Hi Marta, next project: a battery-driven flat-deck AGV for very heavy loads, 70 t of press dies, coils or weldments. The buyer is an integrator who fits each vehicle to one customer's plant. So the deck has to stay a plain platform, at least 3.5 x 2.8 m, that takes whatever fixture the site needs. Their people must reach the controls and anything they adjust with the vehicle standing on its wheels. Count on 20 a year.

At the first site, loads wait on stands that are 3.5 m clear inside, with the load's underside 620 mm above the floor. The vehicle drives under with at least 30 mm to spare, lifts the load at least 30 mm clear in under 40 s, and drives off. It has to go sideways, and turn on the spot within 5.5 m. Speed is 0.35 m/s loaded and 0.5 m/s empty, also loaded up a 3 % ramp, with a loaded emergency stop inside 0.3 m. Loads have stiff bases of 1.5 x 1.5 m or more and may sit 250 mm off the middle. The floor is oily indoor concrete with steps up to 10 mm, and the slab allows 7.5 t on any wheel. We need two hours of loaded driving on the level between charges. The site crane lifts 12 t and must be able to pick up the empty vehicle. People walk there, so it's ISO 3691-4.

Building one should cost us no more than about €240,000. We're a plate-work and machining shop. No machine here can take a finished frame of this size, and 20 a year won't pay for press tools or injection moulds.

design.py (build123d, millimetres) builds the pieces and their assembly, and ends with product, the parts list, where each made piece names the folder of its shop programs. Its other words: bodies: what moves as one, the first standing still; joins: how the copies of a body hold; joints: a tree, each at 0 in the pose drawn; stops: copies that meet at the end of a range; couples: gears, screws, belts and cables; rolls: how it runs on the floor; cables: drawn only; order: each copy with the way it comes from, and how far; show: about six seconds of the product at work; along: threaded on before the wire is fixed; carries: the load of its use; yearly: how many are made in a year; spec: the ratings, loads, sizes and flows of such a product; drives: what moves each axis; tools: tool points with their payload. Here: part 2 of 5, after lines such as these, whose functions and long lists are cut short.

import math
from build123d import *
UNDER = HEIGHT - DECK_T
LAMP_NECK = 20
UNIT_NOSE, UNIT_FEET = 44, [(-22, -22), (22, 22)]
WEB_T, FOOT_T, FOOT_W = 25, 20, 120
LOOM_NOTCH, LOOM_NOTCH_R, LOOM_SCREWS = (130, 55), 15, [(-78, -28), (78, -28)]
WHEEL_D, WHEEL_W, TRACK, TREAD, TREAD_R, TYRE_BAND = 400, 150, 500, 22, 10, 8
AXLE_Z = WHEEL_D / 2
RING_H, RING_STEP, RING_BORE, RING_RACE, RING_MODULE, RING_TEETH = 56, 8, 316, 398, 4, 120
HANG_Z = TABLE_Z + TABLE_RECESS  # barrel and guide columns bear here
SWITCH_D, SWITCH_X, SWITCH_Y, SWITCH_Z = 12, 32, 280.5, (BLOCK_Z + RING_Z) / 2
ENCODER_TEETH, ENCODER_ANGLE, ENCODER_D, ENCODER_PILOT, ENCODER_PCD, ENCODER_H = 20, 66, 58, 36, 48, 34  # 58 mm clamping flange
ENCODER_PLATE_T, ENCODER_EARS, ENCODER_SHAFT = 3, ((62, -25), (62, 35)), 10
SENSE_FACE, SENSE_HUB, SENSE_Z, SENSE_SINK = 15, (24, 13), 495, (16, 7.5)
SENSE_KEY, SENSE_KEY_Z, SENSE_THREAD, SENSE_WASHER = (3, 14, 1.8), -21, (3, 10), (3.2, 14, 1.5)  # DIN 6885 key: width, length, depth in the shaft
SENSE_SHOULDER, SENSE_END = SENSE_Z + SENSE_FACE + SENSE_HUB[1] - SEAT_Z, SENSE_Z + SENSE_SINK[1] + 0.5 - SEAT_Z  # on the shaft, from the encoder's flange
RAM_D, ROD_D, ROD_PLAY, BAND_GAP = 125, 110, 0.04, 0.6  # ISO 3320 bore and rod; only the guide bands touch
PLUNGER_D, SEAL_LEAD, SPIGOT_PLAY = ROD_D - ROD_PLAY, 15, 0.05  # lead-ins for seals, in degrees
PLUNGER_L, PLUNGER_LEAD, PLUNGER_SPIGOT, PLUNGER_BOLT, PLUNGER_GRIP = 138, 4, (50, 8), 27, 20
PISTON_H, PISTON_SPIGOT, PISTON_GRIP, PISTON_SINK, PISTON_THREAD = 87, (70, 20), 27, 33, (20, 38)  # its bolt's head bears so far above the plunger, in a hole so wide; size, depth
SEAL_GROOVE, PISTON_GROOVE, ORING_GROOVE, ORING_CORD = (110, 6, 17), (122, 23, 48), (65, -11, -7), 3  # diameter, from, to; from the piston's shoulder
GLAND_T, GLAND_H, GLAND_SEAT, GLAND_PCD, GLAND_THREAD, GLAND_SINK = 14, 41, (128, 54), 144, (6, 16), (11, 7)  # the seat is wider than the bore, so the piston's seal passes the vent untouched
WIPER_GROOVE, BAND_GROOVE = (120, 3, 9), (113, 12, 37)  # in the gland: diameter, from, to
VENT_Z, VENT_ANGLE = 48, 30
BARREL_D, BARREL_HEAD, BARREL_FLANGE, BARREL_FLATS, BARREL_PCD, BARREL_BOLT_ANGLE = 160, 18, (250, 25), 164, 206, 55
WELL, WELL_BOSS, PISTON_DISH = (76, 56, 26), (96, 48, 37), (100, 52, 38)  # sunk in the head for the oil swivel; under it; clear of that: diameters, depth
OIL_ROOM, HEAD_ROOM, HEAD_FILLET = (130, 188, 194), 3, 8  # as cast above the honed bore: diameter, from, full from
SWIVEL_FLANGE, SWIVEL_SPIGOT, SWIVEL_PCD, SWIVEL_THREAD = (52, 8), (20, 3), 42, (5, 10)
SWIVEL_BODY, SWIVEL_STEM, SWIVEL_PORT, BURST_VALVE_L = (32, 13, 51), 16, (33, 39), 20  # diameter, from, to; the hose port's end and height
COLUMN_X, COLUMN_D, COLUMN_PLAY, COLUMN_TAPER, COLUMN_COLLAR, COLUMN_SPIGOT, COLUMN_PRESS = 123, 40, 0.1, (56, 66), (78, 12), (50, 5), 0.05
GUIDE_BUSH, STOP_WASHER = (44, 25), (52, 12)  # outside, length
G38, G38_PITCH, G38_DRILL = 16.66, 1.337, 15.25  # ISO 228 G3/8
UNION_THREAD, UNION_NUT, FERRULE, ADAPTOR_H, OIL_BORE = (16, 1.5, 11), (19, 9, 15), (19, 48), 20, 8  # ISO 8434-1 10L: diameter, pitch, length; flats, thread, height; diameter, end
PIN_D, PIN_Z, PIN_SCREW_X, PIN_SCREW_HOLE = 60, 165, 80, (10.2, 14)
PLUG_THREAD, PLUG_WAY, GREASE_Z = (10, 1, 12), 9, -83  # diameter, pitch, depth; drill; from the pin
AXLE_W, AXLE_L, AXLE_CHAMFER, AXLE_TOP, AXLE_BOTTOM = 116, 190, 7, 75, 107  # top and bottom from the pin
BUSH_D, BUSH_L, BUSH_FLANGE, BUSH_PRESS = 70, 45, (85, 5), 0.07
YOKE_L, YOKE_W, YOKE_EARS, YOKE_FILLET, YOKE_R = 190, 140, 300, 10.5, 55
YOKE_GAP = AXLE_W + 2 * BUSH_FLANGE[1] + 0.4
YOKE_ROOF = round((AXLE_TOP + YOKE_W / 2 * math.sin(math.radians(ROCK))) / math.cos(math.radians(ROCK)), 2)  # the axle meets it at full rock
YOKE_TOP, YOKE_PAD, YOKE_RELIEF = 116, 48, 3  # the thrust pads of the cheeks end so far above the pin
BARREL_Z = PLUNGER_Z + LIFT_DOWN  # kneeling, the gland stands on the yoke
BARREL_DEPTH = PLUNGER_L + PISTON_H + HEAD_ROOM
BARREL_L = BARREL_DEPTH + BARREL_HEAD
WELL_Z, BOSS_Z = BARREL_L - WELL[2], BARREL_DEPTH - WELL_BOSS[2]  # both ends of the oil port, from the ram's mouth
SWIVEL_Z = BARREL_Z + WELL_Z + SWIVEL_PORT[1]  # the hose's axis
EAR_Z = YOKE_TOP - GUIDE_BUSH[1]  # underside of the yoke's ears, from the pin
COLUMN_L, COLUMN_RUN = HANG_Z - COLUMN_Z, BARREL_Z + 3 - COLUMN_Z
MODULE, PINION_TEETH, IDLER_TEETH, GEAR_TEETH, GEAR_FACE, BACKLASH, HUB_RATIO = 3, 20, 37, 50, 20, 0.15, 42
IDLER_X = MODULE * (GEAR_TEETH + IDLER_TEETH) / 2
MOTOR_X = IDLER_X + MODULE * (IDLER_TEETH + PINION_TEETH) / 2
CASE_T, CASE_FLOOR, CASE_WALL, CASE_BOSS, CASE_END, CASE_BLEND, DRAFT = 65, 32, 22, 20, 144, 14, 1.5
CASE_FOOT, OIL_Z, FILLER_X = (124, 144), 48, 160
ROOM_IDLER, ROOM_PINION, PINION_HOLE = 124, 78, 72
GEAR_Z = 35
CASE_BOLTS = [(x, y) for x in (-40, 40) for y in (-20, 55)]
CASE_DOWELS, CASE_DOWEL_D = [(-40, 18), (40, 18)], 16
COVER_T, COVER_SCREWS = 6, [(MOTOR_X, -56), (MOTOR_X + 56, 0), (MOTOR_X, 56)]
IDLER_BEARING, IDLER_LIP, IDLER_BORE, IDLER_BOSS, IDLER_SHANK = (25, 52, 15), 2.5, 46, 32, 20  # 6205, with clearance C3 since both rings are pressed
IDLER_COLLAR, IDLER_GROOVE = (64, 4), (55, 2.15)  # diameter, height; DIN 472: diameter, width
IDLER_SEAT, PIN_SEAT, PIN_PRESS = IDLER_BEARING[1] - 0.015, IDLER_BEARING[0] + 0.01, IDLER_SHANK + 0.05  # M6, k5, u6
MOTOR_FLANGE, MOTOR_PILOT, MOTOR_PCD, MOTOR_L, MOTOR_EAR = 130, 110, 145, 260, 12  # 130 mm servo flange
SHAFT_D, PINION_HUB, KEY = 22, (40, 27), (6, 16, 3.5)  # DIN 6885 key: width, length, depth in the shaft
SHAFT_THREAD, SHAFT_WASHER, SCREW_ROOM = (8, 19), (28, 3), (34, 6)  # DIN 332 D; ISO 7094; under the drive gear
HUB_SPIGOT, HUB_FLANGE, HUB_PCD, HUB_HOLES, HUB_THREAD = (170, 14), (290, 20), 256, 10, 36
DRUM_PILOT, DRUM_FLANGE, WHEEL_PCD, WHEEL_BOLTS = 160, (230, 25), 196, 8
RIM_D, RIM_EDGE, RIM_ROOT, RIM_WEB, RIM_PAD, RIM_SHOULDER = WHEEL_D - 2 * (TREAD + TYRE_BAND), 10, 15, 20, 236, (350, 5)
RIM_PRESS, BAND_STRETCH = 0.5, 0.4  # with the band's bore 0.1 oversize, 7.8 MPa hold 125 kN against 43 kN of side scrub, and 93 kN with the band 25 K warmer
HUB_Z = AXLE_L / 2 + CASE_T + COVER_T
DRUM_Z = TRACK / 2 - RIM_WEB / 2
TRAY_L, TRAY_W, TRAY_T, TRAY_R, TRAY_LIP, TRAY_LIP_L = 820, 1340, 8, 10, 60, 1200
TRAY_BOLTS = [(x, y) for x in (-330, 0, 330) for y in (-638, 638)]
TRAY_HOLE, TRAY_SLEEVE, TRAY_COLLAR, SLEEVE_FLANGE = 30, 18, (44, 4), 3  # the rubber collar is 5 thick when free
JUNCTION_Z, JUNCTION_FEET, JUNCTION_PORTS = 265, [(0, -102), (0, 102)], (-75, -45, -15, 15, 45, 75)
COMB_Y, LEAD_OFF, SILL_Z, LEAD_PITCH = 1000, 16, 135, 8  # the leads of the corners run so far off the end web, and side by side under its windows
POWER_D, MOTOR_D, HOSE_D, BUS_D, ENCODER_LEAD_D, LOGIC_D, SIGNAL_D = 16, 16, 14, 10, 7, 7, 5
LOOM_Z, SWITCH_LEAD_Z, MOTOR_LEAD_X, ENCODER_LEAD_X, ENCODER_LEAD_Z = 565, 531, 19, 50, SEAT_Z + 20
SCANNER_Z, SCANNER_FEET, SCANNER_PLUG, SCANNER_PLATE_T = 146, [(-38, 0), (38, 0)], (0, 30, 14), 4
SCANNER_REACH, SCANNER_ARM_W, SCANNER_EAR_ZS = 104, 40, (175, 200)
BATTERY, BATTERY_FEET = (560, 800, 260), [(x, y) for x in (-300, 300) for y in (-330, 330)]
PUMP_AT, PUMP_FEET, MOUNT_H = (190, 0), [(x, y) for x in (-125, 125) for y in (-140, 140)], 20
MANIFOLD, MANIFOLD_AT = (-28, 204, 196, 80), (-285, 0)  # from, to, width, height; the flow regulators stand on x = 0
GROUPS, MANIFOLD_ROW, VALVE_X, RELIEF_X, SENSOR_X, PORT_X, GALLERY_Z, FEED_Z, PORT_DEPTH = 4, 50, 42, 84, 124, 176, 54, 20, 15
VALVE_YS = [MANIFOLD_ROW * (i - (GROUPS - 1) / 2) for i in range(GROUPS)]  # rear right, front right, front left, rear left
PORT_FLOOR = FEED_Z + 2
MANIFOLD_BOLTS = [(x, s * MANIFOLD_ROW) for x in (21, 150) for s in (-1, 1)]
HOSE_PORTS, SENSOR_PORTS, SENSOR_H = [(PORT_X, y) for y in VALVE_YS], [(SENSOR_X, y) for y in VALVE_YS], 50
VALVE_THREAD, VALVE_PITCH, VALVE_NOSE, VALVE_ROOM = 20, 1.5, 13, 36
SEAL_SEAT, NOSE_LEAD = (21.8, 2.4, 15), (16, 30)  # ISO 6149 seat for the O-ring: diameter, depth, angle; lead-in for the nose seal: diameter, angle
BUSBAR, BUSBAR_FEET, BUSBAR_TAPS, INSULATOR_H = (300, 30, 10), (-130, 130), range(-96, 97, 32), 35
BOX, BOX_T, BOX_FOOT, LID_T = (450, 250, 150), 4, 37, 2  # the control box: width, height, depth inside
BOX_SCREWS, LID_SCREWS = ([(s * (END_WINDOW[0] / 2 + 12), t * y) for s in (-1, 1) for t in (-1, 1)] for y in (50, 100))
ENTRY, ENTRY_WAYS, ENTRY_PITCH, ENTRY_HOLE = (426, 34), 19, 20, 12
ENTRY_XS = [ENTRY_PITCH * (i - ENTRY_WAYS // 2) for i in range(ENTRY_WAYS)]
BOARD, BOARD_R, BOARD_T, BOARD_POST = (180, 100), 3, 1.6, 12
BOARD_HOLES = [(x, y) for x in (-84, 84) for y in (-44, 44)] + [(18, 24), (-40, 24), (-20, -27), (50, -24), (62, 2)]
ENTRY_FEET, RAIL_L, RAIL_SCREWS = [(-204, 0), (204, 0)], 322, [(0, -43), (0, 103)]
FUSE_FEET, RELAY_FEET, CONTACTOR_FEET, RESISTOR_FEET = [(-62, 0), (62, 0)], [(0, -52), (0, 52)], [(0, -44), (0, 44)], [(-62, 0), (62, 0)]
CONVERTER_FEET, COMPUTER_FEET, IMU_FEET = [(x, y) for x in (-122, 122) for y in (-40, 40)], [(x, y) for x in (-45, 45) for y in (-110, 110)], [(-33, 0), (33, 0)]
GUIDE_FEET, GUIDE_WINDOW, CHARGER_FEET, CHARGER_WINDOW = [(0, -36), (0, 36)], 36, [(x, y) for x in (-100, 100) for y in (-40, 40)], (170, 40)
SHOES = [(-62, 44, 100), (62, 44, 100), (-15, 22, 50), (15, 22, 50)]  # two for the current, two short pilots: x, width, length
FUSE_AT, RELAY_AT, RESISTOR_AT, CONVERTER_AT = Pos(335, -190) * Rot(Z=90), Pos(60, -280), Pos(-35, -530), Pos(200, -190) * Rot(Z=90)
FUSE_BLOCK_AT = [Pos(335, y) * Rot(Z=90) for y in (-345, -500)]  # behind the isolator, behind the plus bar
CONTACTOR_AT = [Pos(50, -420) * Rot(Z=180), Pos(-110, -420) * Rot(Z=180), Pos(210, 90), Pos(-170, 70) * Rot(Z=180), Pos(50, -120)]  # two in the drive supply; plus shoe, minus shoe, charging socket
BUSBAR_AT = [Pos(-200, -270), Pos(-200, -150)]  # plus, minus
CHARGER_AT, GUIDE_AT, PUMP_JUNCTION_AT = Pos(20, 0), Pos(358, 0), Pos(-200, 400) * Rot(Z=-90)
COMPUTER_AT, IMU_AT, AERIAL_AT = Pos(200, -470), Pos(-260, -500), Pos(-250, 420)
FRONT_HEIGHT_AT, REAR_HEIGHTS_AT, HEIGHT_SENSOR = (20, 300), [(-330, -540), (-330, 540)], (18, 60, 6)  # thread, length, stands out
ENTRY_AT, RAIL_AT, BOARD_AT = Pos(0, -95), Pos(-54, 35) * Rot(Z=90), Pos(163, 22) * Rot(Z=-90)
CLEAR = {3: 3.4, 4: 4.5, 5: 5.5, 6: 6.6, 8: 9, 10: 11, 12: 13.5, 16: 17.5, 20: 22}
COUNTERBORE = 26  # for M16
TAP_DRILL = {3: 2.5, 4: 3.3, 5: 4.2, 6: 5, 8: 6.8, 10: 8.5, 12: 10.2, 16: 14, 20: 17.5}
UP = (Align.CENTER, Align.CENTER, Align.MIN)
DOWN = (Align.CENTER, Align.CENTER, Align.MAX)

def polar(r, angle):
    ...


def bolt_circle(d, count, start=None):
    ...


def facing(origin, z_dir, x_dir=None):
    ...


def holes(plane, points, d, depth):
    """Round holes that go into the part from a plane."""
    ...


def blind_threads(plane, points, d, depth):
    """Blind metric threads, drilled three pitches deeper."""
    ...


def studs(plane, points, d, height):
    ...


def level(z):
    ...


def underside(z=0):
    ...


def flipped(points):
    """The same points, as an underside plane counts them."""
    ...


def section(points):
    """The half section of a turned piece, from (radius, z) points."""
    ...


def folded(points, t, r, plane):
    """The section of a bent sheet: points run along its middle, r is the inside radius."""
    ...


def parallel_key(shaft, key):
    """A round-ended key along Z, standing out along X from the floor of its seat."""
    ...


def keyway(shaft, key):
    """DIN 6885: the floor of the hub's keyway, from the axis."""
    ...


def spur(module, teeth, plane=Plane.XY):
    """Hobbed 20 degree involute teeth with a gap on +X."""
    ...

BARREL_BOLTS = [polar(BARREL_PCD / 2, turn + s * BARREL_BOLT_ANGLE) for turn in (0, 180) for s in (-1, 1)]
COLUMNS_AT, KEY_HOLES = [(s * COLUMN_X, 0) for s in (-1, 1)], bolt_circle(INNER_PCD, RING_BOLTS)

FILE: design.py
def make_encoder():
    with BuildPart() as p:
        Cylinder(ENCODER_D / 2, ENCODER_H, align=UP)
        chamfer(p.edges().sort_by(Axis.Z)[-1], 2)
        Cylinder(ENCODER_PILOT / 2, 10, align=DOWN)
        studs(facing((0, ENCODER_D / 2 - 3, 20), (0, 1, 0)), [(0, 0)], 14, 20)
        holes(underside(-10), [(0, 0)], ENCODER_SHAFT + 3.05, 30)
        holes(level(20), [(0, 0)], 16, 6)
        holes(underside(), flipped(bolt_circle(ENCODER_PCD, 3)), 4, 8)
    return p.part


def make_encoder_shaft():
    r = ENCODER_SHAFT / 2
    with BuildPart() as p:
        revolve(section([(0, SENSE_END), (r - 0.5, SENSE_END), (r - 0.007, SENSE_END + 0.5), (r - 0.007, SENSE_SHOULDER), (r + 1.5, SENSE_SHOULDER), (r + 1.5, 14.05), (7.9, 14.05), (7.9, 19.95), (0, 19.95)]), Axis.Z)
        add(Pos(Z=SENSE_KEY_Z) * parallel_key(ENCODER_SHAFT, SENSE_KEY), mode=Mode.SUBTRACT)
        holes(underside(SENSE_END), [(0, 0)], *SENSE_THREAD)
    return p.part


def make_encoder_pinion():
    """Keyed; a screw and washer hold it up against the shaft's shoulder."""
    d, h = SENSE_HUB
    with BuildPart() as p:
        extrude(spur(RING_MODULE, ENCODER_TEETH), SENSE_FACE, dir=(0, 0, 1))
        studs(level(SENSE_FACE), [(0, 0)], d, h)
        holes(level(SENSE_FACE + h), [(0, 0)], ENCODER_SHAFT, SENSE_FACE + h)
        holes(underside(), [(0, 0)], *SENSE_SINK)
        Box(keyway(ENCODER_SHAFT, SENSE_KEY), SENSE_KEY[0], SENSE_FACE + h, align=(Align.MIN, Align.CENTER, Align.MIN), mode=Mode.SUBTRACT)
    return p.part


# ================================================================ lift
FLANGE_Z = HANG_Z - BARREL_Z  # top of the barrel's flange, from the ram's mouth
PLUNGER_BOLTS = [(x, y) for x in (-PLUNGER_BOLT, PLUNGER_BOLT) for y in (-PLUNGER_BOLT, PLUNGER_BOLT)]
SWIVEL_SCREWS, GLAND_SCREWS = bolt_circle(SWIVEL_PCD, 4), bolt_circle(GLAND_PCD, 6, 0)
LEAD_SLOPE = math.tan(math.radians(SEAL_LEAD))
BORE_Z = GLAND_SEAT[1] + (GLAND_SEAT[0] - RAM_D) / 2 / LEAD_SLOPE  # the honed bore begins here
VENT_WAY = (facing((*polar(BARREL_D / 2, VENT_ANGLE), VENT_Z), (*polar(1, VENT_ANGLE), 0), (0, 0, 1)), (BARREL_D - GLAND_SEAT[0]) / 2 + 2)  # mouth and length


def dish(size, top):
    """Half section of a conical hollow, from its rim to the axis."""
    mouth, floor, depth = size
    return [(mouth / 2, top), (floor / 2, top - depth), (0, top - depth)]


def make_barrel():
    """Honed for the piston, and shut below by the gland. Oil enters through the well in the head, and the room under the piston breathes through the wall; the flange bears up against the turntable."""
    r, out, (flange, t), (room, start, full), (seat, deep) = RAM_D / 2, BARREL_D / 2, BARREL_FLANGE, OIL_ROOM, GLAND_SEAT
    with BuildPart() as p:
        with BuildSketch(Plane.XZ) as s:
            Polygon((seat / 2 + 1, GLAND_T), (out - 1, GLAND_T), (out, GLAND_T + 1), (out, FLANGE_Z - t), (flange / 2, FLANGE_Z - t), (flange / 2, FLANGE_Z),
                    (out - 0.05, FLANGE_Z), (out - 0.05, BARREL_L - 2), (out - 2.05, BARREL_L), *dish(WELL, BARREL_L), *dish(WELL_BOSS, BARREL_DEPTH)[::-1],
                    (room / 2, BARREL_DEPTH), (room / 2, full), (r, start), (r, BORE_Z), (seat / 2, deep), (seat / 2, GLAND_T + 1), align=None)
            fillet([v for v in s.vertices() if abs(v.Y - BARREL_DEPTH) < 0.01], HEAD_FILLET)
        revolve(axis=Axis.Z)
        for side in (-1, 1):
            split(bisect_by=facing((side * BARREL_FLATS / 2, 0, 0), (-side, 0, 0)))  # room for the columns
        holes(level(WELL_Z), [(0, 0)], G38, WELL_Z - BOSS_Z)
        holes(level(WELL_Z), [(0, 0)], SWIVEL_SPIGOT[0], SWIVEL_SPIGOT[1] + 1)
        blind_threads(level(WELL_Z), SWIVEL_SCREWS, *SWIVEL_THREAD)
        blind_threads(underside(GLAND_T), GLAND_SCREWS, *GLAND_THREAD)
        holes(level(FLANGE_Z), BARREL_BOLTS, CLEAR[20], t)
        plugged_way(*VENT_WAY)
    return p.part


def grooved(r, *grooves):
    """Half section of grooves in a face of radius r, from the lowest up."""
    return [point for d, start, end in grooves for point in ((r, start), (d / 2, start), (d / 2, end), (r, end))]


def make_gland():
    """Carries the wiper and the plunger's guide band. The stop washers end the stroke before the piston reaches it."""
    r, out, seat = (ROD_D + BAND_GAP) / 2, BARREL_D / 2, (GLAND_SEAT[0] - SPIGOT_PLAY) / 2
    with BuildPart() as p:
        revolve(section([(r, 0.5), (r + 0.5, 0), (out - 1, 0), (out, 1), (out, GLAND_T), (seat, GLAND_T), (seat, GLAND_H - 1), (seat - 1, GLAND_H), (r + 1, GLAND_H), (r, GLAND_H - 1),
                         *grooved(r, WIPER_GROOVE, BAND_GROOVE)[::-1]]), Axis.Z)
        holes(underside(), GLAND_SCREWS, CLEAR[GLAND_THREAD[0]], GLAND_T)
        holes(underside(), GLAND_SCREWS, *GLAND_SINK)
    return p.part


def make_plunger():
    """The piston's rod, unbroken wherever wiper and band run. The gland goes on over the lead-in at its top."""
    r, top, (spigot, h), (socket, deep) = PLUNGER_D / 2, PLUNGER_L, PLUNGER_SPIGOT, PISTON_SPIGOT
    foot, floor = (spigot - SPIGOT_PLAY) / 2, top - deep - 1
    with BuildPart() as p:
        revolve(section([(0, -h), (foot - 1, -h), (foot, 1 - h), (foot, 0), (r - 1, 0), (r, 1), (r, top - PLUNGER_LEAD), (r - PLUNGER_LEAD * LEAD_SLOPE, top),
                         (socket / 2 + PLUNGER_LEAD * LEAD_SLOPE, top), (socket / 2, top - PLUNGER_LEAD), (socket / 2, floor), (0, floor)]), Axis.Z)
        blind_threads(underside(), PLUNGER_BOLTS, 16, 30)
        blind_threads(level(floor), [(0, 0)], *PISTON_THREAD)
    return p.part


def make_piston():
    """Its shoulder bears on the plunger at z = 0, and an O-ring seals its spigot. Kneeling, its crown all but fills the barrel, so a few full strokes vent the ram."""
    r, top, spigot, h = (RAM_D - BAND_GAP) / 2, PISTON_H, (PISTON_SPIGOT[0] - SPIGOT_PLAY) / 2, PISTON_SPIGOT[1]
    with BuildPart() as p:
        revolve(section([(0, -h), (spigot - 1, -h), (spigot, 1 - h), *grooved(spigot, ORING_GROOVE), (spigot, 0), (r - 1, 0), (r, 1), *grooved(r, SEAL_GROOVE, PISTON_GROOVE),
                         (r, top - PLUNGER_LEAD), (r - 2, top), *dish(PISTON_DISH, top)]), Axis.Z)
        Hole(CLEAR[PISTON_THREAD[0]] / 2)
        holes(level(top), [(0, 0)], PISTON_SINK, top - PISTON_GRIP)
    return p.part


def make_guide_column():
    """A pair of them turns the turntable with the wheels. One bolt draws washer, column and turntable together; the washer ends the stroke."""
    (collar, t), (spigot, h), (low, high) = COLUMN_COLLAR, COLUMN_SPIGOT, COLUMN_TAPER
    r, seat, bore, run = (COLUMN_D - COLUMN_PLAY) / 2, (spigot + COLUMN_PRESS) / 2, CLEAR[20] / 2, COLUMN_RUN
    with BuildPart() as p:
        revolve(section([(bore, 0), (r - 1, 0), (r, 3), (r, run), (low / 2, run + 12), (high / 2, COLUMN_L - t - 6), (collar / 2, COLUMN_L - t), (collar / 2, COLUMN_L),
                         (seat, COLUMN_L), (seat, COLUMN_L + h - 1), (seat - 0.5, COLUMN_L + h), (bore, COLUMN_L + h)]), Axis.Z)
    return p.part


def make_stop_washer():
    return ring(CLEAR[20], *STOP_WASHER)


def ring(bore, outside, h):
    with BuildPart() as p:
        Cylinder(outside / 2, h, align=UP)
        Hole(bore / 2)
    return p.part


def circlip(bore, outside, t, gap):
    # Of even width and without its lugs
    with BuildPart() as p:
        add(ring(bore, outside, t))
        Box(outside, gap, t, align=(Align.MIN, Align.CENTER, Align.MIN), mode=Mode.SUBTRACT)
    return p.part


def make_piston_seal():
    """Drawn free, lips up: groove and bore squeeze them by 17 %. It is stretched into its groove."""
    d, a, b = SEAL_GROOVE
    r, h = RAM_D / 2, b - a - 1
    with BuildPart() as p:
        revolve(section([(d / 2, 0), (r - 0.6, 0), (r + 1, h), (r - 2, h), (r / 2 + d / 4, h / 2), (d / 2 + 2.5, h), (d / 2 - 0.5, h)]), Axis.Z)
    return p.part


def make_spigot_ring():
    """ISO 3601, drawn free; its groove squeezes it by 17 %."""
    with BuildPart() as p:
        Torus((ORING_GROOVE[0] + ORING_CORD) / 2, ORING_CORD / 2)
    return p.part


def make_wiper():
    d, a, b = WIPER_GROOVE
    with BuildPart() as p:
        revolve(section([(d / 2, 0), (d / 2, b - a), (PLUNGER_D / 2 + 1, b - a), (PLUNGER_D / 2 - 0.6, 0)]), Axis.Z)
    return p.part


# Both bands are cut from strip and curled into their grooves; without their slits
def make_guide_band():
    d, a, b = BAND_GROOVE
    return ring(ROD_D, d, b - a - 0.2)


def make_piston_band():
    d, a, b = PISTON_GROOVE
    return ring(d, RAM_D - ROD_PLAY, b - a - 0.2)


def port_fitting(d, h, bore, depth):
    """A G3/8 stud with a hexagon and a round body."""
    with BuildPart() as p:
        with BuildSketch():
            RegularPolygon(11, 6, major_radius=False)
        extrude(amount=8)
        Cylinder(d / 2, h, align=UP)
        Cylinder(G38 / 2, 12, align=DOWN)
        holes(underside(-12), [(0, 0)], bore, 12 + depth)
    return p.part


def make_hose_fitting():
    """Swivel nut, nipple and crimped ferrule; it seats on the end of its stub at z = 0."""
    # Without the 24 degree cone and its O-ring
    (flats, depth, h), (ferrule, end) = UNION_NUT, FERRULE
    with BuildPart() as p:
        with BuildSketch(level(-depth)):
            RegularPolygon(flats / 2, 6, major_radius=False)
        extrude(amount=h)
        revolve(section([(0, 0), (6, 0), (6, 10), (ferrule / 2, 11), (ferrule / 2, end), (0, end)]), Axis.Z)
        holes(level(0), [(0, 0)], UNION_THREAD[0], depth)
        holes(level(end), [(0, 0)], OIL_BORE, end)
    return p.part


def swivel_stem(play):
    r, (_, start, end) = SWIVEL_STEM / 2 + play, SWIVEL_BODY
    return [(r, SWIVEL_FLANGE[1]), (r, start + 4 - play), (r + 3, start + 4 - play), (r + 3, start + 9 + play), (r, start + 9 + play), (r, (start + end) / 2 + play), (0, (start + end) / 2 + play)]


def make_oil_swivel():
    """The stem, whose flange seals on z = 0 with an O-ring."""
    (flange, t), (spigot, h) = SWIVEL_FLANGE, SWIVEL_SPIGOT
    with BuildPart() as p:
        revolve(section([(0, -h), (spigot / 2 - 0.6, -h), (spigot / 2 - 0.1, 0.5 - h), (spigot / 2 - 0.1, 0), (flange / 2, 0), (flange / 2, t), *swivel_stem(0)]), Axis.Z)
        Hole(OIL_BORE / 2)
        holes(level(t), SWIVEL_SCREWS, CLEAR[SWIVEL_THREAD[0]], t)
    return p.part


SWIVEL_STUB = facing((0, *SWIVEL_PORT), (0, 1, 0))


def make_swivel_head():
    """The elbow, which stands still with its hose."""
    d, start, end = SWIVEL_BODY
    with BuildPart() as p:
        studs(level(start), [(0, 0)], d, end - start)
        chamfer(p.edges().sort_by(Axis.Z)[-1], 2)
        studs(SWIVEL_STUB.offset(-SWIVEL_PORT[0]), [(0, 0)], UNION_THREAD[0], SWIVEL_PORT[0])
        revolve(section([(0, 0), *swivel_stem(0.03)]), Axis.Z, mode=Mode.SUBTRACT)
        holes(level(SWIVEL_PORT[1] + OIL_BORE / 2 + 1), [(0, 0)], OIL_BORE + 1, end)
        holes(SWIVEL_STUB, [(0, 0)], OIL_BORE, SWIVEL_PORT[0])
    return p.part


def make_burst_valve():
    # Screwed down into the port; without its disc and spring
    with BuildPart() as p:
        Cylinder(G38 / 2, BURST_VALVE_L, align=DOWN)
        with BuildSketch():
            RegularPolygon(OIL_BORE / 2, 6, major_radius=False)
        extrude(amount=-BURST_VALVE_L, mode=Mode.SUBTRACT)
    return p.part


# ================================================================ yoke and rocker; their origin is the pin
def yoke_gap(plane=Plane.XY, stock=0):
    x = YOKE_GAP / 2
    half = [(x - stock, -2 * YOKE_R), (x - stock, YOKE_PAD - stock), (x + YOKE_RELIEF, YOKE_PAD + YOKE_RELIEF), (x + YOKE_RELIEF, YOKE_ROOF)]
    with BuildSketch(plane) as s:
        Polygon(*half, *[(-u, v) for u, v in half[::-1]], align=None)
        fillet(s.vertices().group_by(Axis.Y)[-1], YOKE_FILLET)
    return s.sketch


def make_yoke():
    """Its two ears slide on the guide columns."""
    with BuildPart() as p:
        with BuildSketch(Plane.YZ) as s:
            Polygon((-YOKE_W / 2, YOKE_TOP), (-YOKE_W / 2, -YOKE_R), (YOKE_W / 2, -YOKE_R), (YOKE_W / 2, YOKE_TOP), align=None)
            fillet(s.vertices().group_by(Axis.Y)[0], YOKE_R)
        extrude(amount=YOKE_L / 2, both=True)
        with Locations((0, 0, EAR_Z)):
            Box(YOKE_EARS, YOKE_W, YOKE_TOP - EAR_Z, align=UP)
        extrude(yoke_gap(Plane.XZ), YOKE_W, both=True, mode=Mode.SUBTRACT)
        holes(Plane.YZ.offset(YOKE_L / 2), [(0, 0)], PIN_D, YOKE_L)
        holes(underside(-YOKE_R), [(PIN_SCREW_X, 0)], 10, YOKE_R)
        holes(level(YOKE_TOP), COLUMNS_AT, *GUIDE_BUSH)
        holes(level(YOKE_TOP), [(0, 0)], PLUNGER_SPIGOT[0], PLUNGER_SPIGOT[1] + 1)
        holes(level(YOKE_TOP), PLUNGER_BOLTS, CLEAR[16], YOKE_TOP)
        holes(level(YOKE_TOP - PLUNGER_GRIP), PLUNGER_BOLTS, COUNTERBORE, YOKE_TOP)
    return p.part


def make_rocker_pin():
    """Along Z, flush with the cheeks. The end of a screw in one cheek stands in the hole on -Y and keeps it in."""
    r, end = PIN_D / 2 - 0.02, YOKE_L / 2
    with BuildPart() as p:
        revolve(section([(0, -end), (r - 1.5, -end), (r, 4 - end), (r, end - 1), (r - 1, end), (0, end)]), Axis.Z)
        holes(Plane.XZ.offset(PIN_D / 2), [(0, PIN_SCREW_X)], *PIN_SCREW_HOLE)
    return p.part


def make_grease_nipple():
    """DIN 71412 A, M10 x 1."""
    with BuildPart() as p:
        revolve(section([(0, -5.5), (5, -5.5), (5, 0), (3, 0), (3, 5), (2.2, 6.5), (3.2, 8), (2, 10.5), (0, 10.5)]), Axis.Z)
        with BuildSketch():
            RegularPolygon(5.5, 6, major_radius=False)
        extrude(amount=3.5)
    return p.part


def make_breather():
    """M10 x 1, with a sintered filter under its cap."""
    with BuildPart() as p:
        revolve(section([(0, -8), (5, -8), (5, 0), (5, 7), (7.5, 7), (7.5, 12), (5.5, 14), (0, 14)]), Axis.Z)
        with BuildSketch():
            RegularPolygon(7, 6, major_radius=False)
        extrude(amount=5)
    return p.part


def plugged_way(plane, length):
    """A drilling for oil or grease, tapped at its mouth."""
    holes(plane, [(0, 0)], PLUG_WAY, length)
    holes(plane, [(0, 0)], PLUG_THREAD[0], PLUG_THREAD[2])


# mouth and length: from the nipple, low on one flank, to the middle, and from there up between the bushes
GREASE_WAYS = [(facing((-AXLE_W / 2, 0, GREASE_Z), (-1, 0, 0)), AXLE_W / 2 + 2), (underside(-AXLE_BOTTOM), AXLE_BOTTOM - BUSH_D / 2 + 1)]
HUB_BOLTS = bolt_circle(HUB_PCD, HUB_HOLES, 0)
TIE_BOLTS, HUB_SCREWS = HUB_BOLTS[2:4], [HUB_BOLTS[i] for i in (1, 5, 7, 9)]  # the lowest two go on through the gear case into the beam


def axle_end(side):
    """A face for a gear case, as the wheel drive counts it."""
    return facing((0, side * AXLE_L / 2, AXLE_Z - PIN_Z), (0, side, 0), (side, 0, 0))


def make_axle_beam():
    with BuildPart() as p:
        with BuildSketch(Plane.XZ) as s:
            with Locations((0, AXLE_TOP)):
                Rectangle(AXLE_W, AXLE_TOP + AXLE_BOTTOM, align=(Align.CENTER, Align.MAX))
            chamfer(s.vertices(), AXLE_CHAMFER)  # clears the fillets of the yoke
        extrude(amount=AXLE_L / 2, both=True)
        holes(Plane.YZ.offset(AXLE_W / 2), [(0, 0)], BUSH_D, AXLE_W)
        for side in (-1, 1):
            blind_threads(axle_end(side), CASE_BOLTS + TIE_BOLTS, 16, 35)
            holes(axle_end(side), CASE_DOWELS, CASE_DOWEL_D, 22)
        for mouth, length in GREASE_WAYS:
            plugged_way(mouth, length)
    return p.part


def make_rocker_bush():
    """Its bore closes by the interference when it is pressed in."""
    r, out, (flange, t) = (PIN_D + BUSH_PRESS) / 2, (BUSH_D + BUSH_PRESS) / 2, BUSH_FLANGE
    with BuildPart() as p:
        revolve(section([(r + 0.5, -BUSH_L), (out - 0.5, -BUSH_L), (out, 2 - BUSH_L), (out, 0), (flange / 2, 0), (flange / 2, t - 1), (flange / 2 - 1, t), (r + 1, t), (r, t - 1), (r, 0.5 - BUSH_L)]), Axis.Z)
    return p.part


# ================================================================ wheel drive
MOTOR_SCREWS = bolt_circle(MOTOR_PCD, 4)
# mouth and length: drain, filler
OIL_WAYS = [(facing((0, CASE_FOOT[1], OIL_Z), (0, 1, 0)), CASE_FOOT[1] - HUB_SPIGOT[0] / 2 + 1), (facing((FILLER_X, -CASE_END / 2, OIL_Z), (0, -1, 0)), 22)]


def gear_room(plane=Plane.XY, less=0):
    with BuildSketch(plane) as s:
        for x, d in ((0, HUB_SPIGOT[0]), (IDLER_X, ROOM_IDLER), (MOTOR_X, ROOM_PINION)):
            with Locations((x, 0)):
                Circle(d / 2 - less)
        fillet([v for v in s.vertices() if abs(v.Y) > 1], 6 + less)
    return s.sketch


def case_outline(plane=Plane.XY, more=0):
    """A wall round the gear room, bosses for the hub bolts, a foot against the beam and a square end for the motor."""
    with BuildSketch(plane) as s:
        Circle(HUB_SPIGOT[0] / 2 + CASE_WALL)
        for x, y in HUB_SCREWS:
            SlotCenterPoint((x / 2, y / 2), (x, y), 2 * CASE_BOSS)
        RectangleRounded(*CASE_FOOT, CASE_BOSS, align=(Align.CENTER, Align.MIN))
        with Locations((MOTOR_X / 2 + CASE_END / 4, 0)):
            RectangleRounded(MOTOR_X + CASE_END / 2, CASE_END, 22)
        offset(amount=CASE_BLEND)
        offset(amount=more - CASE_BLEND)
    return s.sketch


def case_blank(stock):
    """Parted at the cover face, with draft toward the motor face; stock lies on both."""
    with BuildPart() as p:
        extrude(case_outline(level(CASE_T + stock), stock * math.tan(math.radians(DRAFT))), -CASE_T - 2 * stock)
        draft(p.faces().filter_by(lambda f: abs(f.normal_at().Z) < 0.5), level(CASE_T + stock), -DRAFT)
    return p.part


def make_gear_case():
    """The gears dip in 0.15 l of oil."""
    with BuildPart() as p:
        add(case_blank(0))
        extrude(gear_room(level(CASE_FLOOR)), CASE_T, mode=Mode.SUBTRACT)
        studs(level(CASE_FLOOR), [(IDLER_X, 0)], IDLER_BOSS, GEAR_Z + IDLER_LIP - CASE_FLOOR)
        holes(level(CASE_T), [(IDLER_X, 0)], IDLER_SHANK, CASE_T)
        holes(level(CASE_FLOOR), [(MOTOR_X, 0)], PINION_HOLE, CASE_FLOOR)
        holes(level(CASE_FLOOR), [(0, 0)], *SCREW_ROOM)
        holes(underside(), [(MOTOR_X, 0)], MOTOR_PILOT, 5)
        holes(level(CASE_FLOOR), CASE_BOLTS, CLEAR[16], CASE_FLOOR)
        holes(level(CASE_FLOOR), CASE_BOLTS, COUNTERBORE, 17)
        holes(level(CASE_FLOOR), CASE_DOWELS, CASE_DOWEL_D, CASE_FLOOR)
        holes(level(CASE_T), HUB_SCREWS, 16, HUB_THREAD)
        holes(level(CASE_T), HUB_SCREWS, TAP_DRILL[16], CASE_T)
        holes(level(CASE_T), TIE_BOLTS, CLEAR[16], CASE_T)
        for mouth, length in OIL_WAYS:
            plugged_way(mouth, length)
        blind_threads(level(CASE_T), COVER_SCREWS, 8, 18)
        blind_threads(underside(), [(MOTOR_X + x, y) for x, y in MOTOR_SCREWS], 8, 18)
    return p.part


def make_gear_cover():
    """Shuts in the oil; it is bedded in flange sealant."""
    with BuildPart() as p:
        extrude(case_outline(), COVER_T)
        holes(level(COVER_T), [(0, 0)], HUB_SPIGOT[0] + 0.5, COVER_T)
        holes(level(COVER_T), HUB_SCREWS + TIE_BOLTS, CLEAR[16], COVER_T)
        holes(level(COVER_T), COVER_SCREWS, CLEAR[8], COVER_T)
    return p.part


KEYWAY = keyway(SHAFT_D, KEY)


def keyed_gear(teeth, hub):
    """Slides over its key; a screw and washer hold it against the shaft's shoulder."""
    with BuildPart() as p:
        extrude(spur(MODULE, teeth), GEAR_FACE, dir=(0, 0, 1))
        if hub:
            Cylinder(hub[0] / 2, hub[1], align=DOWN)
        Hole(SHAFT_D / 2)
        Box(KEYWAY, KEY[0], 4 * GEAR_FACE, align=(Align.MIN, Align.CENTER, Align.CENTER), mode=Mode.SUBTRACT)
    return p.part


def make_pinion():
    return keyed_gear(PINION_TEETH, PINION_HUB)


def make_drive_gear():
    return keyed_gear(GEAR_TEETH, None)


def make_idler():
    """Its bearing lies between a lip and a circlip."""
    top = GEAR_FACE + IDLER_COLLAR[1]
    with BuildPart() as p:
        extrude(spur(MODULE, IDLER_TEETH), GEAR_FACE, dir=(0, 0, 1))
        studs(level(GEAR_FACE), [(0, 0)], *IDLER_COLLAR)
        Hole(IDLER_BORE / 2)
        holes(level(top), [(0, 0)], IDLER_SEAT, top - IDLER_LIP)
        holes(level(IDLER_LIP + IDLER_BEARING[2] + IDLER_GROOVE[1]), [(0, 0)], *IDLER_GROOVE)
    return p.part

def make_idler_pin():
    """Pressed through the bearing into the case; its head holds the inner ring on the boss."""
    r, seat, shoulder, end = PIN_PRESS / 2, PIN_SEAT / 2, 0.5 - IDLER_BEARING[2], -IDLER_BEARING[2] - 32
    with BuildPart() as p:
        revolve(section([(0, end), (r - 0.5, end), (r, end + 2), (r, shoulder), (seat - 0.5, shoulder), (seat, shoulder + 1), (seat, 0), (IDLER_BOSS / 2, 0), (IDLER_BOSS / 2, 3.5), (IDLER_BOSS / 2 - 0.5, 4), (0, 4)]), Axis.Z)
    return p.part


def make_bearing_inner():
    return ring(IDLER_BEARING[0], 33.6, IDLER_BEARING[2])


def make_bearing_outer():
    return ring(33.7, IDLER_BEARING[1], IDLER_BEARING[2])


ROTOR_END, INPUT_END = GEAR_Z + GEAR_FACE - 0.5, AXLE_L / 2 + GEAR_Z + 0.5 - HUB_Z  # both shafts end short of their gears' faces
MOTOR_SOCKET = (0, -MOTOR_FLANGE / 2 - 28, -AXLE_L / 2)


def make_motor():
    """Flange, stator, brake housing and encoder cap; the flange face is z = 0."""
    with BuildPart() as p:
        with BuildSketch():
            RectangleRounded(MOTOR_FLANGE, MOTOR_FLANGE, 10)
        extrude(amount=-MOTOR_EAR)
        for start, end, w in ((MOTOR_EAR, 180, MOTOR_FLANGE), (180, 228, MOTOR_FLANGE - 6)):
            with BuildSketch(level(-start)) as s:
                Rectangle(w, w)
                chamfer(s.vertices(), w * 0.31)
            extrude(amount=start - end)
        revolve(section([(0, -228), (50, -228), (48, 8 - MOTOR_L), (42, -MOTOR_L), (0, -MOTOR_L)]), Axis.Z)
        Cylinder(MOTOR_PILOT / 2 - 0.02, 4, align=UP)
        studs(Plane.XZ.offset(MOTOR_FLANGE / 2), [(0, MOTOR_SOCKET[2])], 28, -MOTOR_SOCKET[1] - MOTOR_FLANGE / 2)
        studs(Plane.YZ.offset(MOTOR_FLANGE / 2 - 3), [(0, -210)], 12, 30)  # lever that lets the brake go by hand
        revolve(section([(0, 4), (14.03, 4), (14.03, -29.9), (36, -29.9), (36, -165.1), (10.03, -165.1), (10.03, -195), (40, -195), (40, -203), (10.03, -203), (10.03, -246), (0, -246)]), Axis.Z, mode=Mode.SUBTRACT)
        holes(level(0), MOTOR_SCREWS, CLEAR[8], MOTOR_EAR)
    return p.part


def make_motor_rotor():
    """Shaft, magnets and brake disc."""
    r, shoulder, end = SHAFT_D / 2 - 0.007, GEAR_Z - PINION_HUB[1], ROTOR_END
    with BuildPart() as p:
        revolve(section([(0, end), (r - 0.5, end), (r, end - 0.5), (r, shoulder), (14, shoulder), (14, -30), (35.5, -30), (35.5, -165), (10, -165), (10, -195.3), (39, -195.3), (39, -202.7), (10, -202.7), (10, -245), (0, -245)]), Axis.Z)
        add(Pos(Z=GEAR_Z + GEAR_FACE / 2 - 2) * parallel_key(SHAFT_D, KEY), mode=Mode.SUBTRACT)
        holes(level(end), [(0, 0)], *SHAFT_THREAD)
    return p.part


def make_hub_spindle():
    """Fixed part of the planetary hub; its flange bears on z = 0."""
    (spigot, h), (flange, t), neck = HUB_SPIGOT, HUB_FLANGE, DRUM_Z - HUB_Z
    with BuildPart() as p:
        revolve(section([(15.03, -h), (spigot / 2 - 1, -h), (spigot / 2 - 0.03, 1 - h), (spigot / 2 - 0.03, 0), (flange / 2, 0), (flange / 2, t), (70, t),
                         (70, t + 14), (76, t + 26), (76, t + 30), (64, t + 42), (64, neck + 10), (15.03, neck + 10), (15.03, 10.1), (21, 10.1), (21, -0.1), (15.03, -0.1)]), Axis.Z)
        holes(level(t), HUB_BOLTS, CLEAR[16], t)
    return p.part


def make_hub_drum():
    """Turns on two tapered roller bearings; the wheel bears on z = 0."""
    (flange, t), back = DRUM_FLANGE, HUB_Z + HUB_FLANGE[1] - DRUM_Z
    r = DRUM_PILOT / 2 - 0.03
    with BuildPart() as p:
        revolve(section([(70.05, back + 2), (98, back + 2), (98, -t - 4), (flange / 2, -t - 4), (flange / 2, 0), (r, 0), (r, 74), (r - 4, 78), (0, 78), (0, 44), (15.03, 44), (15.03, 10.1),
                         (64.05, 10.1), (64.05, back + 42.05), (76.05, back + 30.05), (76.05, back + 25.95), (70.05, back + 13.95)]), Axis.Z)
        holes(level(0), bolt_circle(WHEEL_PCD, WHEEL_BOLTS), 16, t + 4)
    return p.part


def make_hub_input():
    """Sun shaft."""
    r, start, end = SHAFT_D / 2 - 0.007, AXLE_L / 2 + GEAR_Z - HUB_Z, DRUM_Z - HUB_Z + 43
    with BuildPart() as p:
        revolve(section([(0, INPUT_END), (r - 0.5, INPUT_END), (r, INPUT_END + 0.5), (r, start + GEAR_FACE), (15, start + GEAR_FACE), (15, 0), (20.9, 0), (20.9, 10), (15, 10), (15, end), (0, end)]), Axis.Z)
        add(Pos(Z=start + GEAR_FACE / 2) * parallel_key(SHAFT_D, KEY), mode=Mode.SUBTRACT)
        holes(underside(INPUT_END), [(0, 0)], *SHAFT_THREAD)
    return p.part


def rim_blank(stock):
    """Parted in the web. With stock, the hub is solid, both its faces stand proud, and the outside has draft and is full enough for the shoulder."""
    r, half, web, bore = RIM_D / 2, WHEEL_W / 2, RIM_WEB / 2, 0 if stock else DRUM_PILOT / 2
    seat, taper, (shoulder, t) = r + RIM_PRESS / 2 + stock, math.tan(math.radians(1)), RIM_SHOULDER
    hollow = lambda edge: [(r - RIM_EDGE, edge), (r - RIM_ROOT, web - 1), (RIM_PAD / 2 + 4, web - 1), (RIM_PAD / 2 - 4 * stock, web + stock), (bore, web + stock)]
    waist = [(shoulder / 2 + stock + (half + t) * taper, 0)] if stock else [(shoulder / 2, -half), (seat, -half)]
    outside = [(shoulder / 2 + stock, -half - t), *waist, (seat, half)]
    with BuildPart() as p:
        with BuildSketch(Plane.XZ) as s:
            Polygon(*flipped(hollow(half + t))[::-1], *outside, *hollow(half), align=None)
            fillet([v for v in s.vertices() if abs(v.X - r + RIM_ROOT) < 0.01], 10)
            fillet([v for v in s.vertices() if abs(v.X - r + RIM_EDGE) < 0.01 and v.Y > 0], 3)
        revolve(axis=Axis.Z)
    return p.part


def make_rim():
    """The tyre is pressed on from outside, up to the shoulder."""
    with BuildPart() as p:
        add(rim_blank(0))
        chamfer([e for e in p.edges().filter_by(GeomType.CIRCLE) if abs(e.radius - DRUM_PILOT / 2) < 0.01 or e.radius > RIM_D / 2 and e.center().Z > 0], 1)
        holes(level(RIM_WEB / 2), bolt_circle(WHEEL_PCD, WHEEL_BOLTS), CLEAR[16], RIM_WEB)
    return p.part


def make_tyre_band():
    """The steel band of a press-on tyre, as the rim stretches it; free, its bore is 340."""
    with BuildPart() as p:
        Cylinder(RIM_D / 2 + TYRE_BAND, WHEEL_W)
        Hole((RIM_D + BAND_STRETCH) / 2)
    return p.part


def make_tread():
    """Cast on its band and turned true by the tyre's maker."""
    with BuildPart() as p:
        Cylinder(WHEEL_D / 2, WHEEL_W)
        fillet(p.edges().filter_by(GeomType.CIRCLE), TREAD_R)
        Hole(WHEEL_D / 2 - TREAD)
    return p.part


# ================================================================ bays
def spots(at, points):
    """Points of a unit, as the piece that carries it counts them."""
    return [tuple((at * Pos(p)).position)[:2] for p in points]


def tray(tapped, cut=()):
    """A belly cover with two stiffening lips; with the vehicle on stands, it comes down with all that it carries. Its top is z = 0.
    It hangs in six rubber bushes, which give to the frame's twist (0.5 at a hole, with a group 5 off the plane), while each screw stays tight on its steel sleeve."""
    x, m = (TRAY_L - TRAY_T) / 2, TRAY_T / 2
    flat = TRAY_L - 2 * (TRAY_T + TRAY_R) - 2 * TRAY_T
    with BuildPart() as p:
        extrude(folded([(-x, TRAY_LIP - TRAY_T), (-x, -m), (x, -m), (x, TRAY_LIP - TRAY_T)], TRAY_T, TRAY_R, Plane.XZ), TRAY_LIP_L / 2, both=True)
        with BuildSketch():
            RectangleRounded(flat, TRAY_W, 10)
        extrude(amount=-TRAY_T)
        holes(level(0), TRAY_BOLTS, TRAY_HOLE, TRAY_T)
        for d, points in (*tapped.items(), *cut):
            holes(level(0), points, d, TRAY_T)
    return p.part


def collared(bore, d, length, collar, t):
    """A bush that stands up from its collar, whose top is z = 0."""
    with BuildPart() as p:
        revolve(section([(bore / 2, -t), (collar / 2, -t), (collar / 2, 0), (d / 2, 0), (d / 2, length - 0.5), (d / 2 - 0.5, length), (bore / 2, length)]), Axis.Z)
    return p.part


def make_battery_tray():
    return tray({8: BATTERY_FEET})


def make_pump_tray():
    guide = Rot(Z=180) * GUIDE_AT
    return tray({8: spots(Pos(PUMP_AT), PUMP_FEET) + spots(Pos(MANIFOLD_AT), MANIFOLD_BOLTS), 6: spots(PUMP_JUNCTION_AT, JUNCTION_FEET) + spots(guide, GUIDE_FEET)},
                [(GUIDE_WINDOW, spots(guide, [(0, 0)])), (HEIGHT_SENSOR[0] + 0.5, REAR_HEIGHTS_AT)])


SMALL_UNITS = [(FUSE_AT, FUSE_FEET), (RELAY_AT, RELAY_FEET), *[(at, FUSE_FEET) for at in FUSE_BLOCK_AT], *[(at, CONTACTOR_FEET) for at in CONTACTOR_AT], (RESISTOR_AT, RESISTOR_FEET), (CONVERTER_AT, CONVERTER_FEET),
               (COMPUTER_AT, COMPUTER_FEET), (IMU_AT, IMU_FEET)]
UNIT_SCREWS = [p for at, feet in SMALL_UNITS for p in spots(at, feet)]
INSULATORS = [p for at in BUSBAR_AT for p in spots(at, [(x, 0) for x in BUSBAR_FEET])]


def make_control_tray():
    sixes = UNIT_SCREWS + spots(GUIDE_AT, GUIDE_FEET) + spots(CHARGER_AT, CHARGER_FEET)
    openings = ((GUIDE_WINDOW, GUIDE_AT), (LAMP_NECK + 0.5, AERIAL_AT))
    with BuildPart() as p:
        add(tray({6: sixes, 8: INSULATORS}, [(HEIGHT_SENSOR[0] + 0.5, [FRONT_HEIGHT_AT]), *[(d, spots(at, [(0, 0)])) for d, at in openings]]))
        with BuildSketch():
            with Locations(CHARGER_AT):
                SlotOverall(*CHARGER_WINDOW)
        extrude(amount=-TRAY_T, mode=Mode.SUBTRACT)
    return p.part


def make_control_box():
    """Goes into a window of the front end web from outside and hangs by two feet; it is wired and serviced there. The inside of its back is z = 0."""
    (w, h, deep), m, bend = BOX, BOX_T / 2, 2 * BOX_T
    half = [(w / 2 + BOX_FOOT, deep - m), (w / 2 - m, deep - m), (w / 2 - m, -m)]
    with BuildPart() as p:
        extrude(folded([(-x, z) for x, z in half] + half[::-1], BOX_T, BOX_T, Plane.XZ), h / 2 - bend - 1, both=True)
        extrude(folded([(m - h / 2, deep), (m - h / 2, -m), (h / 2 - m, -m), (h / 2 - m, deep)], BOX_T, BOX_T, Plane.YZ), w / 2 - bend - 1, both=True)
        with BuildSketch():
            with Locations(ENTRY_AT):
                SlotCenterToCenter(2 * ENTRY_XS[-1], ENTRY_HOLE + 6)
        extrude(amount=-BOX_T, mode=Mode.SUBTRACT)
        holes(level(0), spots(RAIL_AT, RAIL_SCREWS) + spots(ENTRY_AT, ENTRY_FEET), 5, BOX_T)
        holes(level(0), spots(BOARD_AT, BOARD_HOLES), 3, BOX_T)
        holes(level(deep), BOX_SCREWS + LID_SCREWS, CLEAR[6], BOX_T)
    return p.part


def make_control_lid():
    w, h, _ = BOX
    with BuildPart() as p:
        with BuildSketch():
            RectangleRounded(w + 2 * BOX_FOOT, h, 8)
            with GridLocations(24, 0.7 * h, 14, 2):
                SlotOverall(40, 5, rotation=90, mode=Mode.SUBTRACT)  # vents
        extrude(amount=LID_T)
        holes(level(LID_T), LID_SCREWS, CLEAR[6], LID_T)
        holes(level(LID_T), BOX_SCREWS, 12, LID_T)  # it hangs on these heads while its own screws go in
    return p.part


def make_scanner_bracket():
    """Its arm runs along X, with its underside on z = 0 and the scanner under the origin; its ear stands against a web at -X."""
    t, end = SCANNER_PLATE_T, SCANNER_FEET[1][0] + 12
    with BuildPart() as p:
        extrude(folded([(t / 2 - SCANNER_REACH, SCANNER_EAR_ZS[1] - SCANNER_Z + 14), (t / 2 - SCANNER_REACH, t / 2), (end, t / 2)], t, t, Plane.XZ), SCANNER_ARM_W / 2, both=True)
        holes(level(t), SCANNER_FEET, CLEAR[5], t)
        holes(Plane.YZ.offset(t - SCANNER_REACH), [(0, z - SCANNER_Z) for z in SCANNER_EAR_ZS], CLEAR[8], t)
    return p.part


CAVITIES = [(x, y) for x in (0, VALVE_X, RELIEF_X) for y in VALVE_YS]


def gallery_mouths():
    """By what closes them: the mouths of the galleries, each with its length."""
    start, end, w, _ = MANIFOLD
    across = w / 2 + VALVE_YS[-1] + 5
    return {"ram": [(facing((end, y, FEED_Z), (1, 0, 0)), end - VALVE_X + 5) for y in VALVE_YS], "plug": [(facing((start, y, GALLERY_Z), (-1, 0, 0)), VALVE_X - start) for y in VALVE_YS],
            "pump": [(facing((0, -w / 2, FEED_Z), (0, -1, 0)), across), (facing((RELIEF_X, w / 2, GALLERY_Z), (0, 1, 0)), across)]}


def valve_cavity():
    """Seat for the O-ring, thread, room for the side port, lead-in and reamed bore for the nose; its mouth is z = 0."""
    (seat, deep, angle), (lead, slope) = SEAL_SEAT, NOSE_LEAD
    r, core, nose, floor = VALVE_THREAD / 2, (VALVE_THREAD - VALVE_PITCH) / 2, VALVE_NOSE / 2, FEED_Z - MANIFOLD[3]
    foot = seat / 2 - deep * math.tan(math.radians(angle))
    with BuildPart() as p:
        revolve(section([(0, 0), (seat / 2, 0), (foot, -deep), (r, r - foot - deep), (r, -PORT_DEPTH), (core, -PORT_DEPTH), (core, -VALVE_ROOM), (lead / 2, -VALVE_ROOM),
                         (nose, -VALVE_ROOM - (lead / 2 - nose) / math.tan(math.radians(slope))), (nose, floor), (0, floor)]), Axis.Z)
    return p.part


def make_manifold():
    """A lane for each group of rams. From the pump's gallery the oil rises through a flow regulator, crosses to the seat valve and sinks into the group's gallery,
    which has a relief valve to the tank's gallery, a pressure sensor and two hose ports, one on top and one in the end, so that a spanner has each nut to itself."""
    (start, end, w, h), cavity = MANIFOLD, valve_cavity()
    with BuildPart() as p:
        with Locations((start, 0, 0)):
            Box(end - start, w, h, align=(Align.MIN, Align.CENTER, Align.MIN))
        for plane, length in sum(gallery_mouths().values(), []):
            holes(plane, [(0, 0)], G38_DRILL, length)
            holes(plane, [(0, 0)], G38, PORT_DEPTH)
            with Locations(plane.offset(-length)):
                Cone(0, G38_DRILL / 2, G38_DRILL / 2 * math.tan(math.radians(20)), align=DOWN, mode=Mode.SUBTRACT)
        holes(level(h), HOSE_PORTS + SENSOR_PORTS, G38_DRILL, h - PORT_FLOOR)
        holes(level(h), HOSE_PORTS + SENSOR_PORTS, G38, PORT_DEPTH)
        with Locations(*[(x, y, h) for x, y in CAVITIES]):
            add(cavity, mode=Mode.SUBTRACT)
        holes(level(h), MANIFOLD_BOLTS, CLEAR[8], h)
    return p.part


def make_busbar():
    length, w, t = BUSBAR
    with BuildPart() as p:
        Box(length, w, t, align=UP)
        holes(level(t), [(x, 0) for x in BUSBAR_FEET], CLEAR[8], t)
        holes(level(t), [(x, 0) for x in BUSBAR_TAPS], 8, t)
    return p.part


def make_io_board():
    with BuildPart() as p:
        with BuildSketch():
            RectangleRounded(*BOARD, BOARD_R)
            with Locations(*BOARD_HOLES):
                Circle(1.6, mode=Mode.SUBTRACT)
        extrude(amount=BOARD_T)
    return p.part


# ================================================================ bought units
TOP, BELOW, FOOT = (0, 0, 1), (0, 0, -1), 4  # FOOT: thickness of a unit's mounting plate
SOCKETS = {  # mouth, the way that it faces, diameter
    "Servo drive": {"motor 1": ((-MOTOR_LEAD_X, 100, 65), (0, 1, 0), 26), "motor 2": ((MOTOR_LEAD_X, 100, 65), (0, 1, 0), 26), "encoder": ((-ENCODER_LEAD_X, 100, 65), (0, 1, 0), 14),
                    "switch 1": ((-SWITCH_X, 100, 26), (0, 1, 0), 12), "switch 2": ((SWITCH_X, 100, 26), (0, 1, 0), 12),
                    **{(name, s): ((s * 150, y, 45), (s, 0, 0), d) for s in (-1, 1) for name, y, d in (("+", 55, 24), ("-", 18, 24), ("safe", -20, 20), ("bus", -55, 18))},
                    **{("logic", s): ((s * 150, 0, 70), (s, 0, 0), 14) for s in (-1, 1)}},
    "Junction box": {"trunk": ((18, 104, LEAD_OFF), (0, 1, 0), 16), **{(s, i): ((s * 42, y, LEAD_OFF), (s, 0, 0), 14) for s in (-1, 1) for i, y in enumerate(JUNCTION_PORTS)}},
    "Battery": {"+": ((100, 230, 275), TOP, 36), "-": ((-100, 230, 275), TOP, 36), **{("bms", s): ((s * 200, -60, 275), TOP, 16) for s in (-1, 1)}},
    "Main fuse": {"in": ((-30, 0, 55), TOP, 20), "out": ((30, 0, 55), TOP, 20)},
    "Fuse block": {"in": ((20, -18, 55), TOP, 18), "on": ((-20, -18, 55), TOP, 18), **{i: ((x, 18, 55), TOP, 16) for i, x in enumerate((-36, -12, 12, 36))}},
    "Isolator": {"in": ((-15, 22, 75), TOP, 18), "out": ((-15, -22, 75), TOP, 18)},
    "Charging socket": {"+": ((0, 14, 65), TOP, 16), "-": ((0, -14, 65), TOP, 16), "pilot": ((20, 20, 65), TOP, 12)},
    "Brake relay": {"coils": ((14, 26, 75), TOP, 12), "24 V": ((-14, 26, 75), TOP, 12), "near": ((14, -26, 75), TOP, 16), "far": ((14, 0, 75), TOP, 16)},
    "Contactor": {"in": ((-17, -8, 85), TOP, 16), "out": ((17, -8, 85), TOP, 16), "coil": ((8, 20, 85), TOP, 10), "link": ((-8, 20, 85), TOP, 10)},
    "Precharge unit": {"in": ((-35, 0, 45), TOP, 10), "out": ((35, 0, 45), TOP, 10), "coil": ((0, 0, 45), TOP, 10)},
    "Converter": {"+": ((-90, -40, 75), TOP, 12), "-": ((90, -40, 75), TOP, 12), "24 V": ((90, 0, 75), TOP, 14), "inlet": ((90, 40, 75), TOP, 14), "brakes": ((-90, 0, 75), TOP, 14),
                  "near": ((-90, 40, 75), TOP, 14), "far": ((0, 40, 75), TOP, 14)},
    "Navigation computer": {name: ((0, y, 70), TOP, 14) for name, y in (("motion", -60), ("imu", 20), ("radio", 60))},
    "Inertial unit": {"out": ((0, 0, 40), TOP, 12)},
    "Safety controller": {i: ((x, y, 85), TOP, 12) for i, (x, y) in enumerate((x, y) for x in (-30, 30) for y in (-40, -14, 14, 40))},
    "Motion controller": {i: ((x, y, 85), TOP, 12) for i, (x, y) in enumerate((x, y) for x in (-30, 30) for y in (-40, -14, 14, 40))},
    "Wireless client": {"net": ((-20, 0, 85), TOP, 12), "aerial": ((20, 0, 85), TOP, 10)},
    "Floor camera": {"out": ((0, 0, 62), TOP, 14)},
    "Charging contact": {"+": ((SHOES[1][0], 0, 30), TOP, 18), "-": ((SHOES[0][0], 0, 30), TOP, 18), "pilot": ((0, 0, 30), TOP, 12)},
    "Power unit": {"+": ((25, -340, 240), TOP, 18), "-": ((-25, -280, 240), TOP, 18), "relay": ((0, -220, 240), TOP, 10), "oil": ((0, -75, 215), TOP, 24), "lower": ((50, -75, 215), TOP, 16),
                   "tank": ((0, 160, 225), TOP, 24)},
}


def sockets(name):
    for mouth, way, d in SOCKETS[name].values():
        with Locations(facing(mouth, way)):
            Cylinder(d / 2, 24, align=DOWN)


def foot_plate(feet, screw, size=(0, 0), z=0):
    with Locations((0, 0, z)):
        Box(*[max(size[i], 2 * max(abs(p[i]) for p in feet) + 2.5 * screw) for i in (0, 1)], FOOT, align=UP)
    holes(level(z + FOOT), feet, CLEAR[screw], FOOT)


def cased(name, size, feet, screw=6, fins=0):
    """A unit in a case, on its mounting plate, with its plugs and terminals."""
    with BuildPart() as p:
        foot_plate(feet, screw, size)
        Box(*size, align=UP)
        fillet(p.edges().filter_by(Axis.Z).filter_by(lambda e: e.length > size[2] - FOOT - 0.1), min(size[:2]) / 12)
        if fins:
            with Locations((0, 0, size[2])):
                with GridLocations(0.6 * size[0] / fins, 0, fins, 1):
                    Box(0.3 * size[0] / fins, size[1], 12, align=DOWN, mode=Mode.SUBTRACT)
        sockets(name)
    return p.part


def on_rail(name, width):
    """Clips on a 35 mm rail to EN 60715, which runs along Y."""
    with BuildPart() as p:
        with Locations((0, 0, 4)):
            Box(100, width, 68, align=UP)
        Box(31, width, 7.5, align=UP, mode=Mode.SUBTRACT)
        with Locations((0, 0, 6.5)):
            Box(35, width, 1, align=UP, mode=Mode.SUBTRACT)
        sockets(name)
    return p.part


def make_rail():
    """EN 60715, 35 x 7.5."""
    half = [(12.5, 1), (12.5, 7.5), (17.5, 7.5), (17.5, 6.5), (13.5, 6.5), (13.5, 0)]
    with BuildPart() as p:
        extrude(section(half + [(-x, z) for x, z in half[::-1]]), RAIL_L / 2, both=True)
        holes(level(1), RAIL_SCREWS, CLEAR[5], 1)
    return p.part


def behind_panel(name, size):
    """A unit that lies against the back of a panel at z = 0; its nose stands through it, and two screws go into it from the front."""
    with BuildPart() as p:
        with BuildSketch():
            RectangleRounded(*size[:2], 5)
        extrude(amount=size[2])
        Cylinder(UNIT_NOSE / 2, 16, align=DOWN)
        holes(underside(), flipped(UNIT_FEET), 6, 12)
        sockets(name)
    return p.part


def make_isolator():
    """Its handle takes a padlock."""
    with BuildPart() as p:
        add(behind_panel("Isolator", (80, 80, 60)))
        Box(12, UNIT_NOSE - 4, 44, align=DOWN)
        holes(Plane.YZ.offset(6), [(0, -32)], 9, 12)
    return p.part


def make_charging_socket():
    with BuildPart() as p:
        add(behind_panel("Charging socket", (58, 58, 50)))
        Cylinder(UNIT_NOSE / 2 - 2, 26, align=DOWN)  # cap
    return p.part


def panel_fitting(d, h):
    """A button or a capped socket for a 22 mm hole; its bezel bears on z = 0."""
    with BuildPart() as p:
        revolve(section([(0, -40), (9.5, -40), (9.5, -18), (11, -18), (11, 0), (15, 0), (15, 6), (d / 2, 8), (d / 2, h), (0, h)]), Axis.Z)
    return p.part


def make_contactor():
    with BuildPart() as p:
        foot_plate(CONTACTOR_FEET, 6, (40, 0))
        Cylinder(33, 72, align=UP)
        sockets("Contactor")
    return p.part


def make_cable_entry():
    return transit(ENTRY, ENTRY_FEET, [(x, 0, ENTRY_HOLE) for x in ENTRY_XS], 5)


def make_loom_grommet():
    """Fills a girder's notch and grips a module's leads and hose. The deck is y = 0, the bay's side of the girder z = 0."""
    w, h = LOOM_NOTCH
    ways = [(HOSE_D, 0, SWIVEL_Z), (ENCODER_LEAD_D, -ENCODER_LEAD_X, ENCODER_LEAD_Z), *[(d, s * x, z) for s in (-1, 1) for d, x, z in ((MOTOR_D, MOTOR_LEAD_X, LOOM_Z), (SIGNAL_D, SWITCH_X, SWITCH_LEAD_Z))]]
    with BuildPart() as p:
        for size, thickness in (((w - 1, 2 * h - 1), -WEB_T), ((w + 46, 2 * h + 12), FOOT)):
            with BuildSketch():
                RectangleRounded(*size, LOOM_NOTCH_R)
                with Locations((0, -0.5)):
                    Rectangle(2 * w, 2 * h, align=(Align.CENTER, Align.MIN), mode=Mode.SUBTRACT)
            extrude(amount=thickness)
        for d, x, z in ways:
            holes(level(FOOT), [(x, z - UNDER)], d + 0.2, WEB_T + FOOT)
        holes(level(FOOT), LOOM_SCREWS, CLEAR[6], FOOT)
    return p.part


def make_cable_comb():
    with BuildPart() as p:
        foot_plate(JUNCTION_FEET, 6)
        Box(15, 170, LEAD_OFF + 7, align=UP)
        holes(Plane.YZ.offset(7.5), [(y, LEAD_OFF) for y in JUNCTION_PORTS], SIGNAL_D + 0.2, 15)
    return p.part
